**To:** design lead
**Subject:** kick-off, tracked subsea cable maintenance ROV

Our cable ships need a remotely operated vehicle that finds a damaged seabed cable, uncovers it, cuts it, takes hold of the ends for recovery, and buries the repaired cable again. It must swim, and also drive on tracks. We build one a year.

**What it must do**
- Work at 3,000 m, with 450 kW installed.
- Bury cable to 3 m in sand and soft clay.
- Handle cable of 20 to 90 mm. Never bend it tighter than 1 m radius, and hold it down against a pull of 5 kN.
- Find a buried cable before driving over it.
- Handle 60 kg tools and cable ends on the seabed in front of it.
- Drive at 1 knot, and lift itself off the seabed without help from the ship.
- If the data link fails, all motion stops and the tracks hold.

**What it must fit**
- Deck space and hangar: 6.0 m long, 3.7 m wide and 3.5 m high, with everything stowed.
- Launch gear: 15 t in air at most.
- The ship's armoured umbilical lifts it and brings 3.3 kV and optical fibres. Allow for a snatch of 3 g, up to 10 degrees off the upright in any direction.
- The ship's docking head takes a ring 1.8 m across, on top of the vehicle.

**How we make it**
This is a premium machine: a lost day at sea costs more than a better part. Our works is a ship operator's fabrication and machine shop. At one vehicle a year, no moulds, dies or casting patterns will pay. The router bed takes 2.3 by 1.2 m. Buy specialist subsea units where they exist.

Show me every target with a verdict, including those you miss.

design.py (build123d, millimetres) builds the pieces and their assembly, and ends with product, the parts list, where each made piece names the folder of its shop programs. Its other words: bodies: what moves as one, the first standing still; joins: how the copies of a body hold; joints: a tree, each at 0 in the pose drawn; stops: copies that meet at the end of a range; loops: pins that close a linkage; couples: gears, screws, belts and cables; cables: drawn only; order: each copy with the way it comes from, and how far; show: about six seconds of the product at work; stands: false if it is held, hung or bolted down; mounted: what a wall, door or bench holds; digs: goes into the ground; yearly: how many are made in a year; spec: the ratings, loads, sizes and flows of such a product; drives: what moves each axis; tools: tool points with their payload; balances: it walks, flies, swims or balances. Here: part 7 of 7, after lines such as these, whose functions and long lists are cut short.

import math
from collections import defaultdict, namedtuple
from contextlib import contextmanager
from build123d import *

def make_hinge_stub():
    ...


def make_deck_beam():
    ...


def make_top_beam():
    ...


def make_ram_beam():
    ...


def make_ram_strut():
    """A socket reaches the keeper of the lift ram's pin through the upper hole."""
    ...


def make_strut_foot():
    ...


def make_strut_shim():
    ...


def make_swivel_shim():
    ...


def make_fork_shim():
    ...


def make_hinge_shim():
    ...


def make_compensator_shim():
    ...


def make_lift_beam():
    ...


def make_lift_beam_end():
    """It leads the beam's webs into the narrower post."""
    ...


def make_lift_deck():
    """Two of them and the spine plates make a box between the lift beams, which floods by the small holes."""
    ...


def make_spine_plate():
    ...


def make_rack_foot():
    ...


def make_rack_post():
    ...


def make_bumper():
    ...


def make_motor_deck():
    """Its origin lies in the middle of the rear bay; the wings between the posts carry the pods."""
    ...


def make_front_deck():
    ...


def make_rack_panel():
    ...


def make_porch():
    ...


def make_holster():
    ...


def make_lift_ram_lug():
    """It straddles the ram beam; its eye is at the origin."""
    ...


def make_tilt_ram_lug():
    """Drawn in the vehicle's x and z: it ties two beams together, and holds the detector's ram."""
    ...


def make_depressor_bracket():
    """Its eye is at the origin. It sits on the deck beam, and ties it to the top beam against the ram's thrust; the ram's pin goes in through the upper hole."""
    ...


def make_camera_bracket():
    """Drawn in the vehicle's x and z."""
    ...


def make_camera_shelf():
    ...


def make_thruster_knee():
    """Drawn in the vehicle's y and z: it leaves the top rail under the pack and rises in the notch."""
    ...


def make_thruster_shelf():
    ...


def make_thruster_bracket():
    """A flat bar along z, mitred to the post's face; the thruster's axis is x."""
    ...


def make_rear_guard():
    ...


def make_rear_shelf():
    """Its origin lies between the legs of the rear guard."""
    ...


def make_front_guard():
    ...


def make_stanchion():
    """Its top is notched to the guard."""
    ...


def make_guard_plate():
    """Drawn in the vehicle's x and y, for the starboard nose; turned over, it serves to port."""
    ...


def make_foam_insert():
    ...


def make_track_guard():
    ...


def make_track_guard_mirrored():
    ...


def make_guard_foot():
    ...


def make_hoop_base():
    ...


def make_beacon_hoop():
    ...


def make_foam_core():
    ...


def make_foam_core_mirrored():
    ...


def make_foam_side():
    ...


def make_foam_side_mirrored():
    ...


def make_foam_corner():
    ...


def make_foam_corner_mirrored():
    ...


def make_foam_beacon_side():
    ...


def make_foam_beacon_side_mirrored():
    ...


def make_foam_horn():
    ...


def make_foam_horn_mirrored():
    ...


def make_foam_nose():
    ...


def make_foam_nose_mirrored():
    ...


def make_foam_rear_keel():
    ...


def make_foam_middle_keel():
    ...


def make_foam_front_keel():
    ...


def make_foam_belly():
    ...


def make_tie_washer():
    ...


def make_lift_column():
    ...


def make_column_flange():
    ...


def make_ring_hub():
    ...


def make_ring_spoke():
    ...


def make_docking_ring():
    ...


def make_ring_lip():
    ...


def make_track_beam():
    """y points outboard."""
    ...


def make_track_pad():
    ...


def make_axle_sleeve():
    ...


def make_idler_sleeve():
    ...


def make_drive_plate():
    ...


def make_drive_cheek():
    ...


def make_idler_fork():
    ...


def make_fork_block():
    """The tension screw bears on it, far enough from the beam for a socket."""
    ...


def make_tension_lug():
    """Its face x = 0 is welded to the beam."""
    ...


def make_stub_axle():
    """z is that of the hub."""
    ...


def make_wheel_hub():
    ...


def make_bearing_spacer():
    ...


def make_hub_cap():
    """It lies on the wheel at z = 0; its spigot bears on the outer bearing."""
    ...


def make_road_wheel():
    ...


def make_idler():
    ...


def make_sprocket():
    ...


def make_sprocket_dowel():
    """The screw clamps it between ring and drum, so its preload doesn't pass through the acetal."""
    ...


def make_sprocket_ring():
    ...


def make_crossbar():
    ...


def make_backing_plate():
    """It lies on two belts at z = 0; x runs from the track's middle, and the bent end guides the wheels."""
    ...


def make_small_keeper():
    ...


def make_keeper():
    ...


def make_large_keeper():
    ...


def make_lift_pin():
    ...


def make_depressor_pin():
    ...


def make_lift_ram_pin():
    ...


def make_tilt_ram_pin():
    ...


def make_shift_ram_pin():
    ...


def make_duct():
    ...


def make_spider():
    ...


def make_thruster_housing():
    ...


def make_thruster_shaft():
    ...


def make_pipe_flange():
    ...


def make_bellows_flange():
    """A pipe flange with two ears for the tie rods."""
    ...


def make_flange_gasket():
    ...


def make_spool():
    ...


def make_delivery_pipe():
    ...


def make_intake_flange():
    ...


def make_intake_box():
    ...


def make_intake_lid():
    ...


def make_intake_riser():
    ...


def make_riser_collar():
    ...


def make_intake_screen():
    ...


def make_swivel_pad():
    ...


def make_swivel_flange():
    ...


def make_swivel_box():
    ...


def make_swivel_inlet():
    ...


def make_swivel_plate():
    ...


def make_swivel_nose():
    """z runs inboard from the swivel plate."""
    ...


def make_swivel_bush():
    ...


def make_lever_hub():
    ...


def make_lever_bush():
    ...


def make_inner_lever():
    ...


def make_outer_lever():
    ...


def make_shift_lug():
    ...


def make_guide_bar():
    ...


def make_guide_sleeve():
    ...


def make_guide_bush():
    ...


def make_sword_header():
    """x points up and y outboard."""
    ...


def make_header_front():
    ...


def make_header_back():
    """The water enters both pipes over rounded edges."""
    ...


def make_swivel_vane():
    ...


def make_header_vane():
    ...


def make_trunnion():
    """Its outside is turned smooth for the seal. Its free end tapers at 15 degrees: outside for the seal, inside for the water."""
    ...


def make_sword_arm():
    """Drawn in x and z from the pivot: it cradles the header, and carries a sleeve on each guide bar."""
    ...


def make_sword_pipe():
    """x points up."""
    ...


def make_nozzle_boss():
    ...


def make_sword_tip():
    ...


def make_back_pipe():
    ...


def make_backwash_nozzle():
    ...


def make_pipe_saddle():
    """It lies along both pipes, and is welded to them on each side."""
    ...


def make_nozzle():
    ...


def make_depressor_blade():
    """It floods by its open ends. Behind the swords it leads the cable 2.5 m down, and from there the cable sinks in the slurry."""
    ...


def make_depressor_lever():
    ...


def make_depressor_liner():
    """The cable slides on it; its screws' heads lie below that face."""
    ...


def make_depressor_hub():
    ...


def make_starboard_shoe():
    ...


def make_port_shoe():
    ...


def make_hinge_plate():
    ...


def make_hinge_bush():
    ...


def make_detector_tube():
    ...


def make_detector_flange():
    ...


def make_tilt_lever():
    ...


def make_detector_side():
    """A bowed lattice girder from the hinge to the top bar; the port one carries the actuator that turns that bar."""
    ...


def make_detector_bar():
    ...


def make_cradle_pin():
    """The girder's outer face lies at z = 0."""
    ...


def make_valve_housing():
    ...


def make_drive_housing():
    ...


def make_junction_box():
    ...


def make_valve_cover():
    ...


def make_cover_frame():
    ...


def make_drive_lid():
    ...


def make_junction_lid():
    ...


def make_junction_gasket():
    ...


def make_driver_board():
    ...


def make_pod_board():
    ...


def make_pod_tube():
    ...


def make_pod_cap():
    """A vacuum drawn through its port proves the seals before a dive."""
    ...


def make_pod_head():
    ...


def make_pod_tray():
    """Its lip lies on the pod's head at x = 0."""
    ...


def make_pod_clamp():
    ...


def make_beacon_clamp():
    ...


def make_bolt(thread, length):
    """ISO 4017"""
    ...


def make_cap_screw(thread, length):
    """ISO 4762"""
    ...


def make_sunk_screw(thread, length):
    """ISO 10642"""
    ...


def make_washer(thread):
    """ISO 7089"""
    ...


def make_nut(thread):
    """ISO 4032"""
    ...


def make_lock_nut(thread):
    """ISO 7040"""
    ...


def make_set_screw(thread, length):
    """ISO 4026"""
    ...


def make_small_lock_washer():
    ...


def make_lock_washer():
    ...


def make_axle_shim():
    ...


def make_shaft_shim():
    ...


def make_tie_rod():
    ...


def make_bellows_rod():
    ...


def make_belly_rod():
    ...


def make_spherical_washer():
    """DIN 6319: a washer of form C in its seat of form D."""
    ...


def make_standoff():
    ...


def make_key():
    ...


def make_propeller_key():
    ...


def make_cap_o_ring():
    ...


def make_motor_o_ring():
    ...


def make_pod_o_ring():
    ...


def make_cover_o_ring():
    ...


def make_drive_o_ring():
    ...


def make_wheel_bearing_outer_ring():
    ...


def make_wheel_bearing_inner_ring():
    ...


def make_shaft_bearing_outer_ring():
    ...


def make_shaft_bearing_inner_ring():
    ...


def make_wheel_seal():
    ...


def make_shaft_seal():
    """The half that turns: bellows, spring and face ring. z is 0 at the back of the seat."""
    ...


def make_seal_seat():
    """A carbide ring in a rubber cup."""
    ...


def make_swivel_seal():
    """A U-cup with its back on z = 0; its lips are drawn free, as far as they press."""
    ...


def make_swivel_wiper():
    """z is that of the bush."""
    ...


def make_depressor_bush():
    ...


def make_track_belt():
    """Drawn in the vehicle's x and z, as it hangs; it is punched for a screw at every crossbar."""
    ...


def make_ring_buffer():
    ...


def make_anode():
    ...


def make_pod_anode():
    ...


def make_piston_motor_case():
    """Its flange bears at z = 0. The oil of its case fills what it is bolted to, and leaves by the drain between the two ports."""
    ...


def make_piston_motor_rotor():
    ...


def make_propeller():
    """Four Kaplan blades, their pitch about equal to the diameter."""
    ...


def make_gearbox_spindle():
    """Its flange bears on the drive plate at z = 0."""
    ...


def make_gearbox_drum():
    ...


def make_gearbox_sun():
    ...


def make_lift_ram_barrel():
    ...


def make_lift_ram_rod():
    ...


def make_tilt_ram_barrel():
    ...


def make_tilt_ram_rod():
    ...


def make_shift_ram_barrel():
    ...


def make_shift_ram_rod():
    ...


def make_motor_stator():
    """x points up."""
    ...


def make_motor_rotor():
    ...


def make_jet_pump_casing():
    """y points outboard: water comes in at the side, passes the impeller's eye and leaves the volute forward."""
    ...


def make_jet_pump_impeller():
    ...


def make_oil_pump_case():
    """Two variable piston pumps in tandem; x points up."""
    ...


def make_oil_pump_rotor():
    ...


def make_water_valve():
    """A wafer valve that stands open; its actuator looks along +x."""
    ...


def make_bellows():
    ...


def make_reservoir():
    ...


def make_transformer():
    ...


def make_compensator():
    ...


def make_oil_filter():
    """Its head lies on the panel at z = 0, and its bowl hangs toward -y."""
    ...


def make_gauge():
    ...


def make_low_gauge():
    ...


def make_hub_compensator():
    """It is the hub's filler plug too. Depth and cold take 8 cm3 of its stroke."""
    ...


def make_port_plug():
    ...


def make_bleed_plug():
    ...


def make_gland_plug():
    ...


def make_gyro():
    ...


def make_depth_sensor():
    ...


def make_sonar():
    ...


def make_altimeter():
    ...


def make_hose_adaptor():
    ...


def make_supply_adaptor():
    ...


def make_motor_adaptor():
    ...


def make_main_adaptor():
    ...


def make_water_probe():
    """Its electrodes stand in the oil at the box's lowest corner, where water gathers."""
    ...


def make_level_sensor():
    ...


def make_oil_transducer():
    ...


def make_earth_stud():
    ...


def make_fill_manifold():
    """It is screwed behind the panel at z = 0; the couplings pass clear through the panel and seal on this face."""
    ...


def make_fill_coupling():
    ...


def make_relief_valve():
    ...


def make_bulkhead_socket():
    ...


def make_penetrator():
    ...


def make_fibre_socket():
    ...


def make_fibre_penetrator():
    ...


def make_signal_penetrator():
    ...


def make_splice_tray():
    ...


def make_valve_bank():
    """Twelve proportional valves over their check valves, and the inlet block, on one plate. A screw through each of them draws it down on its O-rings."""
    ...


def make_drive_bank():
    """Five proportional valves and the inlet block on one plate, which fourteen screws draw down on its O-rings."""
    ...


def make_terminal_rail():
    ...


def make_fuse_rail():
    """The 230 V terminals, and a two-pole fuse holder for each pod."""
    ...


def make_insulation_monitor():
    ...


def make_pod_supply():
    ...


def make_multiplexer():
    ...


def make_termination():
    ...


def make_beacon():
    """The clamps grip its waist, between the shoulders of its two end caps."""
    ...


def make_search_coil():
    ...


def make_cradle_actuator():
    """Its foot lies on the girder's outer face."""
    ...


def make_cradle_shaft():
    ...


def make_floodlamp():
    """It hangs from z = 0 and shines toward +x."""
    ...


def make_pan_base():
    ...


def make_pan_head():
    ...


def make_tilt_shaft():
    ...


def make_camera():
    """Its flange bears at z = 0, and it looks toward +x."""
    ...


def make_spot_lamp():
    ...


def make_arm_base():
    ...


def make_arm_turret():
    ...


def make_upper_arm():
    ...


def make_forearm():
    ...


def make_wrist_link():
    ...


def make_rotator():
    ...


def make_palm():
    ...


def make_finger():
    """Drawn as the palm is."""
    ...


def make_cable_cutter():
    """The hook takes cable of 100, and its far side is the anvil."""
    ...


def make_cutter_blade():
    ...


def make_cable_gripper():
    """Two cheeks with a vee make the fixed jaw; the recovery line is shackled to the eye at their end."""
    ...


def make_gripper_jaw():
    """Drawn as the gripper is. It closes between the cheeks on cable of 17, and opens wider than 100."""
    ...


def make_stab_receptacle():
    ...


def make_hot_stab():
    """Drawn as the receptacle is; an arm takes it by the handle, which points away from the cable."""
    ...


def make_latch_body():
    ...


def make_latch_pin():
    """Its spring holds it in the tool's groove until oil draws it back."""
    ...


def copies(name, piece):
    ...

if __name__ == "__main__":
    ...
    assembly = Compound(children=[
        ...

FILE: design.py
        *copies("Thruster knee", make_thruster_knee()),  # Thruster knee
        *copies("Thruster shelf", make_thruster_shelf()),  # Thruster shelf
        *copies("Thruster bracket", make_thruster_bracket()),  # Thruster bracket
        *copies("Deck beam", make_deck_beam()),  # Deck beam
        *copies("Motor deck", make_motor_deck()),  # Motor deck
        *copies("Front deck", make_front_deck()),  # Front deck
        *copies("Lift deck", make_lift_deck()),  # Lift deck
        *copies("Spine plate", make_spine_plate()),  # Spine plate
        *copies("Lift beam", make_lift_beam()),  # Lift beam
        *copies("Lift beam end", make_lift_beam_end()),  # Lift beam end
        *copies("Top beam", make_top_beam()),  # Top beam
        *copies("Ram beam", make_ram_beam()),  # Ram beam
        *copies("Hinge stub", make_hinge_stub()),  # Hinge stub
        *copies("Rack foot", make_rack_foot()),  # Rack foot
        *copies("Rack post", make_rack_post()),  # Rack post
        *copies("Lift ram lug", make_lift_ram_lug()),  # Lift ram lug
        *copies("Ram strut", make_ram_strut()),  # Ram strut
        *copies("Strut foot", make_strut_foot()),  # Strut foot
        *copies("Tilt ram lug", make_tilt_ram_lug()),  # Tilt ram lug
        *copies("Camera bracket", make_camera_bracket()),  # Camera bracket
        *copies("Camera shelf", make_camera_shelf()),  # Camera shelf
        *copies("Depressor bracket", make_depressor_bracket()),  # Depressor bracket
        *copies("Bumper", make_bumper()),  # Bumper
        *copies("Rack panel", make_rack_panel()),  # Rack panel
        *copies("Porch", make_porch()),  # Porch
        *copies("Rear guard", make_rear_guard()),  # Rear guard
        *copies("Rear shelf", make_rear_shelf()),  # Rear shelf
        *copies("Lift column", make_lift_column()),  # Lift column
        *copies("Column flange", make_column_flange()),  # Column flange
        *copies("Lift pin", make_lift_pin()),  # Lift pin
        *copies("Large keeper", make_large_keeper()),  # Large keeper
        *copies("Lock washer", make_lock_washer()),  # Lock washer
        *copies("Anode", make_anode()),  # Anode
        *copies("Holster", make_holster()),  # Holster
        *copies("Motor stator", make_motor_stator()),  # Motor stator
        *copies("Motor rotor", make_motor_rotor()),  # Motor rotor
        *copies("Oil pump case", make_oil_pump_case()),  # Oil pump case
        *copies("Oil pump rotor", make_oil_pump_rotor()),  # Oil pump rotor
        *copies("Jet pump casing", make_jet_pump_casing()),  # Jet pump casing
        *copies("Jet pump impeller", make_jet_pump_impeller()),  # Jet pump impeller
        *copies("Depressor blade", make_depressor_blade()),  # Depressor blade
        *copies("Depressor hub", make_depressor_hub()),  # Depressor hub
        *copies("Depressor lever", make_depressor_lever()),  # Depressor lever
        *copies("Depressor liner", make_depressor_liner()),  # Depressor liner
        *copies("Depressor bush", make_depressor_bush()),  # Depressor bush
        *copies("Starboard shoe", make_starboard_shoe()),  # Starboard shoe
        *copies("Port shoe", make_port_shoe()),  # Port shoe
        *copies("Depressor pin", make_depressor_pin()),  # Depressor pin
        *copies("Lift ram barrel", make_lift_ram_barrel()),  # Lift ram barrel
        *copies("Lift ram rod", make_lift_ram_rod()),  # Lift ram rod
        *copies("Lift ram pin", make_lift_ram_pin()),  # Lift ram pin
        *copies("Keeper", make_keeper()),  # Keeper
        *copies("Guide bar", make_guide_bar()),  # Guide bar
        *copies("Sword header", make_sword_header()),  # Sword header
        *copies("Header vane", make_header_vane()),  # Header vane
        *copies("Header front", make_header_front()),  # Header front
        *copies("Header back", make_header_back()),  # Header back
        *copies("Trunnion", make_trunnion()),  # Trunnion
        *copies("Sword pipe", make_sword_pipe()),  # Sword pipe
        *copies("Sword arm", make_sword_arm()),  # Sword arm
        *copies("Guide sleeve", make_guide_sleeve()),  # Guide sleeve
        *copies("Shift lug", make_shift_lug()),  # Shift lug
        *copies("Sword tip", make_sword_tip()),  # Sword tip
        *copies("Pipe saddle", make_pipe_saddle()),  # Pipe saddle
        *copies("Back pipe", make_back_pipe()),  # Back pipe
        *copies("Backwash nozzle", make_backwash_nozzle()),  # Backwash nozzle
        *copies("Nozzle boss", make_nozzle_boss()),  # Nozzle boss
        *copies("Guide bush", make_guide_bush()),  # Guide bush
        *copies("Nozzle", make_nozzle()),  # Nozzle
        *copies("Lever hub", make_lever_hub()),  # Lever hub
        *copies("Inner lever", make_inner_lever()),  # Inner lever
        *copies("Outer lever", make_outer_lever()),  # Outer lever
        *copies("Lever bush", make_lever_bush()),  # Lever bush
        *copies("Shift ram barrel", make_shift_ram_barrel()),  # Shift ram barrel
        *copies("Shift ram rod", make_shift_ram_rod()),  # Shift ram rod
        *copies("Shift ram pin", make_shift_ram_pin()),  # Shift ram pin
        *copies("Small keeper", make_small_keeper()),  # Small keeper
        *copies("Small lock washer", make_small_lock_washer()),  # Small lock washer
        *copies("Swivel box", make_swivel_box()),  # Swivel box
        *copies("Swivel vane", make_swivel_vane()),  # Swivel vane
        *copies("Swivel flange", make_swivel_flange()),  # Swivel flange
        *copies("Swivel plate", make_swivel_plate()),  # Swivel plate
        *copies("Swivel nose", make_swivel_nose()),  # Swivel nose
        *copies("Swivel inlet", make_swivel_inlet()),  # Swivel inlet
        *copies("Pipe flange", make_pipe_flange()),  # Pipe flange
        *copies("Swivel pad", make_swivel_pad()),  # Swivel pad
        *copies("Swivel seal", make_swivel_seal()),  # Swivel seal
        *copies("Swivel bush", make_swivel_bush()),  # Swivel bush
        *copies("Swivel wiper", make_swivel_wiper()),  # Swivel wiper
        *copies("Swivel shim", make_swivel_shim()),  # Swivel shim
        *copies("Strut shim", make_strut_shim()),  # Strut shim
        *copies("Pod clamp", make_pod_clamp()),  # Pod clamp
        *copies("Pod head", make_pod_head()),  # Pod head
        *copies("Pod O-ring", make_pod_o_ring()),  # Pod O-ring
        *copies("Bulkhead socket", make_bulkhead_socket()),  # Bulkhead socket
        *copies("Fibre socket", make_fibre_socket()),  # Fibre socket
        *copies("Earth stud", make_earth_stud()),  # Earth stud
        *copies("Pod tray", make_pod_tray()),  # Pod tray
        *copies("Standoff", make_standoff()),  # Standoff
        *copies("Pod board", make_pod_board()),  # Pod board
        *copies("Pod supply", make_pod_supply()),  # Pod supply
        *copies("Multiplexer", make_multiplexer()),  # Multiplexer
        *copies("Pod tube", make_pod_tube()),  # Pod tube
        *copies("Pod cap", make_pod_cap()),  # Pod cap
        *copies("Port plug", make_port_plug()),  # Port plug
        *copies("Pod anode", make_pod_anode()),  # Pod anode
        *copies("Flange gasket", make_flange_gasket()),  # Flange gasket
        *copies("Water valve", make_water_valve()),  # Water valve
        *copies("Spool", make_spool()),  # Spool
        *copies("Bellows flange", make_bellows_flange()),  # Bellows flange
        *copies("Bellows", make_bellows()),  # Bellows
        *copies("Delivery pipe", make_delivery_pipe()),  # Delivery pipe
        *copies("Bellows rod", make_bellows_rod()),  # Bellows rod
        *copies("Spherical washer", make_spherical_washer()),  # Spherical washer
        *copies("Intake box", make_intake_box()),  # Intake box
        *copies("Intake flange", make_intake_flange()),  # Intake flange
        *copies("Intake lid", make_intake_lid()),  # Intake lid
        *copies("Intake riser", make_intake_riser()),  # Intake riser
        *copies("Riser collar", make_riser_collar()),  # Riser collar
        *copies("Intake screen", make_intake_screen()),  # Intake screen
        *copies("Valve housing", make_valve_housing()),  # Valve housing
        *copies("Valve bank", make_valve_bank()),  # Valve bank
        *copies("Driver board", make_driver_board()),  # Driver board
        *copies("Water probe", make_water_probe()),  # Water probe
        *copies("Relief valve", make_relief_valve()),  # Relief valve
        *copies("Supply adaptor", make_supply_adaptor()),  # Supply adaptor
        *copies("Hose adaptor", make_hose_adaptor()),  # Hose adaptor
        *copies("Cover O-ring", make_cover_o_ring()),  # Cover O-ring
        *copies("Valve cover", make_valve_cover()),  # Valve cover
        *copies("Cover frame", make_cover_frame()),  # Cover frame
        *copies("Drive housing", make_drive_housing()),  # Drive housing
        *copies("Drive bank", make_drive_bank()),  # Drive bank
        *copies("Main adaptor", make_main_adaptor()),  # Main adaptor
        *copies("Motor adaptor", make_motor_adaptor()),  # Motor adaptor
        *copies("Drive O-ring", make_drive_o_ring()),  # Drive O-ring
        *copies("Drive lid", make_drive_lid()),  # Drive lid
        *copies("Junction box", make_junction_box()),  # Junction box
        *copies("Terminal rail", make_terminal_rail()),  # Terminal rail
        *copies("Penetrator", make_penetrator()),  # Penetrator
        *copies("Junction gasket", make_junction_gasket()),  # Junction gasket
        *copies("Junction lid", make_junction_lid()),  # Junction lid
        *copies("Oil filter", make_oil_filter()),  # Oil filter
        *copies("Oil transducer", make_oil_transducer()),  # Oil transducer
        *copies("Gauge", make_gauge()),  # Gauge
        *copies("Low gauge", make_low_gauge()),  # Low gauge
        *copies("Fill manifold", make_fill_manifold()),  # Fill manifold
        *copies("Fill coupling", make_fill_coupling()),  # Fill coupling
        *copies("Gyro", make_gyro()),  # Gyro
        *copies("Reservoir", make_reservoir()),  # Reservoir
        *copies("Level sensor", make_level_sensor()),  # Level sensor
        *copies("Compensator", make_compensator()),  # Compensator
        *copies("Compensator shim", make_compensator_shim()),  # Compensator shim
        *copies("Thruster housing", make_thruster_housing()),  # Thruster housing
        *copies("Seal seat", make_seal_seat()),  # Seal seat
        *copies("Shaft seal", make_shaft_seal()),  # Shaft seal
        *copies("Thruster shaft", make_thruster_shaft()),  # Thruster shaft
        *copies("Shaft bearing outer ring", make_shaft_bearing_outer_ring()),  # Shaft bearing outer ring
        *copies("Shaft bearing inner ring", make_shaft_bearing_inner_ring()),  # Shaft bearing inner ring
        *copies("Key", make_key()),  # Key
        *copies("Propeller key", make_propeller_key()),  # Propeller key
        *copies("Shaft shim", make_shaft_shim()),  # Shaft shim
        *copies("Piston motor case", make_piston_motor_case()),  # Piston motor case
        *copies("Piston motor rotor", make_piston_motor_rotor()),  # Piston motor rotor
        *copies("Motor O-ring", make_motor_o_ring()),  # Motor O-ring
        *copies("Spider", make_spider()),  # Spider
        *copies("Propeller", make_propeller()),  # Propeller
        *copies("Duct", make_duct()),  # Duct
        *copies("Track beam", make_track_beam()),  # Track beam
        *copies("Track pad", make_track_pad()),  # Track pad
        *copies("Axle sleeve", make_axle_sleeve()),  # Axle sleeve
        *copies("Drive plate", make_drive_plate()),  # Drive plate
        *copies("Drive cheek", make_drive_cheek()),  # Drive cheek
        *copies("Tension lug", make_tension_lug()),  # Tension lug
        *copies("Idler sleeve", make_idler_sleeve()),  # Idler sleeve
        *copies("Idler fork", make_idler_fork()),  # Idler fork
        *copies("Fork block", make_fork_block()),  # Fork block
        *copies("Fork shim", make_fork_shim()),  # Fork shim
        *copies("Stub axle", make_stub_axle()),  # Stub axle
        *copies("Wheel hub", make_wheel_hub()),  # Wheel hub
        *copies("Wheel seal", make_wheel_seal()),  # Wheel seal
        *copies("Wheel bearing outer ring", make_wheel_bearing_outer_ring()),  # Wheel bearing outer ring
        *copies("Wheel bearing inner ring", make_wheel_bearing_inner_ring()),  # Wheel bearing inner ring
        *copies("Bearing spacer", make_bearing_spacer()),  # Bearing spacer
        *copies("Axle shim", make_axle_shim()),  # Axle shim
        *copies("Gearbox spindle", make_gearbox_spindle()),  # Gearbox spindle
        *copies("Gearbox drum", make_gearbox_drum()),  # Gearbox drum
        *copies("Gearbox sun", make_gearbox_sun()),  # Gearbox sun
        *copies("Track belt", make_track_belt()),  # Track belt
        *copies("Backing plate", make_backing_plate()),  # Backing plate
        *copies("Crossbar", make_crossbar()),  # Crossbar
        *copies("Road wheel", make_road_wheel()),  # Road wheel
        *copies("Hub cap", make_hub_cap()),  # Hub cap
        *copies("Cap O-ring", make_cap_o_ring()),  # Cap O-ring
        *copies("Hub compensator", make_hub_compensator()),  # Hub compensator
        *copies("Bleed plug", make_bleed_plug()),  # Bleed plug
        *copies("Idler", make_idler()),  # Idler
        *copies("Sprocket", make_sprocket()),  # Sprocket
        *copies("Sprocket dowel", make_sprocket_dowel()),  # Sprocket dowel
        *copies("Sprocket ring", make_sprocket_ring()),  # Sprocket ring
        *copies("Track guard mirrored", make_track_guard_mirrored()),  # Track guard mirrored
        *copies("Guard foot", make_guard_foot()),  # Guard foot
        *copies("Track guard", make_track_guard()),  # Track guard
        *copies("Arm base", make_arm_base()),  # Arm base
        *copies("Arm turret", make_arm_turret()),  # Arm turret
        *copies("Upper arm", make_upper_arm()),  # Upper arm
        *copies("Forearm", make_forearm()),  # Forearm
        *copies("Wrist link", make_wrist_link()),  # Wrist link
        *copies("Rotator", make_rotator()),  # Rotator
        *copies("Palm", make_palm()),  # Palm
        *copies("Finger", make_finger()),  # Finger
        *copies("Fuse rail", make_fuse_rail()),  # Fuse rail
        *copies("Splice tray", make_splice_tray()),  # Splice tray
        *copies("Insulation monitor", make_insulation_monitor()),  # Insulation monitor
        *copies("Gland plug", make_gland_plug()),  # Gland plug
        *copies("Fibre penetrator", make_fibre_penetrator()),  # Fibre penetrator
        *copies("Signal penetrator", make_signal_penetrator()),  # Signal penetrator
        *copies("Depth sensor", make_depth_sensor()),  # Depth sensor
        *copies("Transformer", make_transformer()),  # Transformer
        *copies("Detector tube", make_detector_tube()),  # Detector tube
        *copies("Tilt lever", make_tilt_lever()),  # Tilt lever
        *copies("Hinge plate", make_hinge_plate()),  # Hinge plate
        *copies("Hinge bush", make_hinge_bush()),  # Hinge bush
        *copies("Detector flange", make_detector_flange()),  # Detector flange
        *copies("Detector side", make_detector_side()),  # Detector side
        *copies("Detector bar", make_detector_bar()),  # Detector bar
        *copies("Search coil", make_search_coil()),  # Search coil
        *copies("Cradle pin", make_cradle_pin()),  # Cradle pin
        *copies("Cradle actuator", make_cradle_actuator()),  # Cradle actuator
        *copies("Cradle shaft", make_cradle_shaft()),  # Cradle shaft
        *copies("Hinge shim", make_hinge_shim()),  # Hinge shim
        *copies("Tilt ram barrel", make_tilt_ram_barrel()),  # Tilt ram barrel
        *copies("Tilt ram rod", make_tilt_ram_rod()),  # Tilt ram rod
        *copies("Tilt ram pin", make_tilt_ram_pin()),  # Tilt ram pin
        *copies("Pan base", make_pan_base()),  # Pan base
        *copies("Pan head", make_pan_head()),  # Pan head
        *copies("Tilt shaft", make_tilt_shaft()),  # Tilt shaft
        *copies("Camera", make_camera()),  # Camera
        *copies("Spot lamp", make_spot_lamp()),  # Spot lamp
        *copies("Sonar", make_sonar()),  # Sonar
        *copies("Cable gripper", make_cable_gripper()),  # Cable gripper
        *copies("Gripper jaw", make_gripper_jaw()),  # Gripper jaw
        *copies("Stab receptacle", make_stab_receptacle()),  # Stab receptacle
        *copies("Hot stab", make_hot_stab()),  # Hot stab
        *copies("Latch body", make_latch_body()),  # Latch body
        *copies("Latch pin", make_latch_pin()),  # Latch pin
        *copies("Floodlamp", make_floodlamp()),  # Floodlamp
        *copies("Altimeter", make_altimeter()),  # Altimeter
        *copies("Cable cutter", make_cable_cutter()),  # Cable cutter
        *copies("Cutter blade", make_cutter_blade()),  # Cutter blade
        *copies("Belly rod", make_belly_rod()),  # Belly rod
        *copies("Foam belly", make_foam_belly()),  # Foam belly
        *copies("Foam core mirrored", make_foam_core_mirrored()),  # Foam core mirrored
        *copies("Foam side", make_foam_side()),  # Foam side
        *copies("Foam corner", make_foam_corner()),  # Foam corner
        *copies("Foam horn", make_foam_horn()),  # Foam horn
        *copies("Foam middle keel", make_foam_middle_keel()),  # Foam middle keel
        *copies("Foam rear keel", make_foam_rear_keel()),  # Foam rear keel
        *copies("Tie washer", make_tie_washer()),  # Tie washer
        *copies("Tie rod", make_tie_rod()),  # Tie rod
        *copies("Foam core", make_foam_core()),  # Foam core
        *copies("Foam beacon side", make_foam_beacon_side()),  # Foam beacon side
        *copies("Foam nose", make_foam_nose()),  # Foam nose

        *copies("Foam insert", make_foam_insert()),  # Foam insert
        *copies("Foam front keel", make_foam_front_keel()),  # Foam front keel
        *copies("Foam side mirrored", make_foam_side_mirrored()),  # Foam side mirrored
        *copies("Foam corner mirrored", make_foam_corner_mirrored()),  # Foam corner mirrored
        *copies("Foam horn mirrored", make_foam_horn_mirrored()),  # Foam horn mirrored
        *copies("Foam beacon side mirrored", make_foam_beacon_side_mirrored()),  # Foam beacon side mirrored
        *copies("Foam nose mirrored", make_foam_nose_mirrored()),  # Foam nose mirrored
        *copies("Front guard", make_front_guard()),  # Front guard
        *copies("Guard plate", make_guard_plate()),  # Guard plate
        *copies("Stanchion", make_stanchion()),  # Stanchion
        *copies("Hoop base", make_hoop_base()),  # Hoop base
        *copies("Beacon hoop", make_beacon_hoop()),  # Beacon hoop
        *copies("Beacon clamp", make_beacon_clamp()),  # Beacon clamp
        *copies("Beacon", make_beacon()),  # Beacon
        *copies("Docking ring", make_docking_ring()),  # Docking ring
        *copies("Ring hub", make_ring_hub()),  # Ring hub
        *copies("Ring spoke", make_ring_spoke()),  # Ring spoke
        *copies("Ring lip", make_ring_lip()),  # Ring lip
        *copies("Ring buffer", make_ring_buffer()),  # Ring buffer
        *copies("Termination", make_termination()),  # Termination
        *copies("Bolt M8x25", make_bolt(8, 25)),  # Bolt M8x25
        *copies("Bolt M8x35", make_bolt(8, 35)),  # Bolt M8x35
        *copies("Bolt M8x40", make_bolt(8, 40)),  # Bolt M8x40
        *copies("Bolt M8x65", make_bolt(8, 65)),  # Bolt M8x65
        *copies("Bolt M10x25", make_bolt(10, 25)),  # Bolt M10x25
        *copies("Bolt M10x30", make_bolt(10, 30)),  # Bolt M10x30
        *copies("Bolt M10x35", make_bolt(10, 35)),  # Bolt M10x35
        *copies("Bolt M10x45", make_bolt(10, 45)),  # Bolt M10x45
        *copies("Bolt M10x55", make_bolt(10, 55)),  # Bolt M10x55
        *copies("Bolt M10x70", make_bolt(10, 70)),  # Bolt M10x70
        *copies("Bolt M10x110", make_bolt(10, 110)),  # Bolt M10x110
        *copies("Bolt M12x35", make_bolt(12, 35)),  # Bolt M12x35
        *copies("Bolt M12x40", make_bolt(12, 40)),  # Bolt M12x40
        *copies("Bolt M12x90", make_bolt(12, 90)),  # Bolt M12x90
        *copies("Bolt M12x140", make_bolt(12, 140)),  # Bolt M12x140
        *copies("Bolt M12x290", make_bolt(12, 290)),  # Bolt M12x290
        *copies("Bolt M16x40", make_bolt(16, 40)),  # Bolt M16x40
        *copies("Bolt M16x45", make_bolt(16, 45)),  # Bolt M16x45
        *copies("Bolt M16x55", make_bolt(16, 55)),  # Bolt M16x55
        *copies("Bolt M16x65", make_bolt(16, 65)),  # Bolt M16x65
        *copies("Bolt M16x150", make_bolt(16, 150)),  # Bolt M16x150
        *copies("Bolt M20x50", make_bolt(20, 50)),  # Bolt M20x50
        *copies("Bolt M20x90", make_bolt(20, 90)),  # Bolt M20x90
        *copies("Bolt M20x120", make_bolt(20, 120)),  # Bolt M20x120
        *copies("Bolt M20x130", make_bolt(20, 130)),  # Bolt M20x130
        *copies("Bolt M20x180", make_bolt(20, 180)),  # Bolt M20x180
        *copies("Cap screw M4x8", make_cap_screw(4, 8)),  # Cap screw M4x8
        *copies("Cap screw M4x12", make_cap_screw(4, 12)),  # Cap screw M4x12
        *copies("Cap screw M6x16", make_cap_screw(6, 16)),  # Cap screw M6x16
        *copies("Cap screw M6x20", make_cap_screw(6, 20)),  # Cap screw M6x20
        *copies("Cap screw M6x25", make_cap_screw(6, 25)),  # Cap screw M6x25
        *copies("Cap screw M6x40", make_cap_screw(6, 40)),  # Cap screw M6x40
        *copies("Cap screw M8x25", make_cap_screw(8, 25)),  # Cap screw M8x25
        *copies("Cap screw M8x30", make_cap_screw(8, 30)),  # Cap screw M8x30
        *copies("Cap screw M8x45", make_cap_screw(8, 45)),  # Cap screw M8x45
        *copies("Cap screw M10x50", make_cap_screw(10, 50)),  # Cap screw M10x50
        *copies("Cap screw M10x65", make_cap_screw(10, 65)),  # Cap screw M10x65
        *copies("Cap screw M12x40", make_cap_screw(12, 40)),  # Cap screw M12x40
        *copies("Lock nut M8", make_lock_nut(8)),  # Lock nut M8
        *copies("Lock nut M16", make_lock_nut(16)),  # Lock nut M16
        *copies("Lock nut M20", make_lock_nut(20)),  # Lock nut M20
        *copies("Nut M20", make_nut(20)),  # Nut M20
        *copies("Set screw M8x16", make_set_screw(8, 16)),  # Set screw M8x16
        *copies("Sunk screw M8x25", make_sunk_screw(8, 25)),  # Sunk screw M8x25
        *copies("Sunk screw M8x35", make_sunk_screw(8, 35)),  # Sunk screw M8x35
        *copies("Sunk screw M8x60", make_sunk_screw(8, 60)),  # Sunk screw M8x60
        *copies("Sunk screw M10x25", make_sunk_screw(10, 25)),  # Sunk screw M10x25
        *copies("Washer M6", make_washer(6)),  # Washer M6
        *copies("Washer M10", make_washer(10)),  # Washer M10
        *copies("Washer M12", make_washer(12)),  # Washer M12
        *copies("Washer M16", make_washer(16)),  # Washer M16
    ])
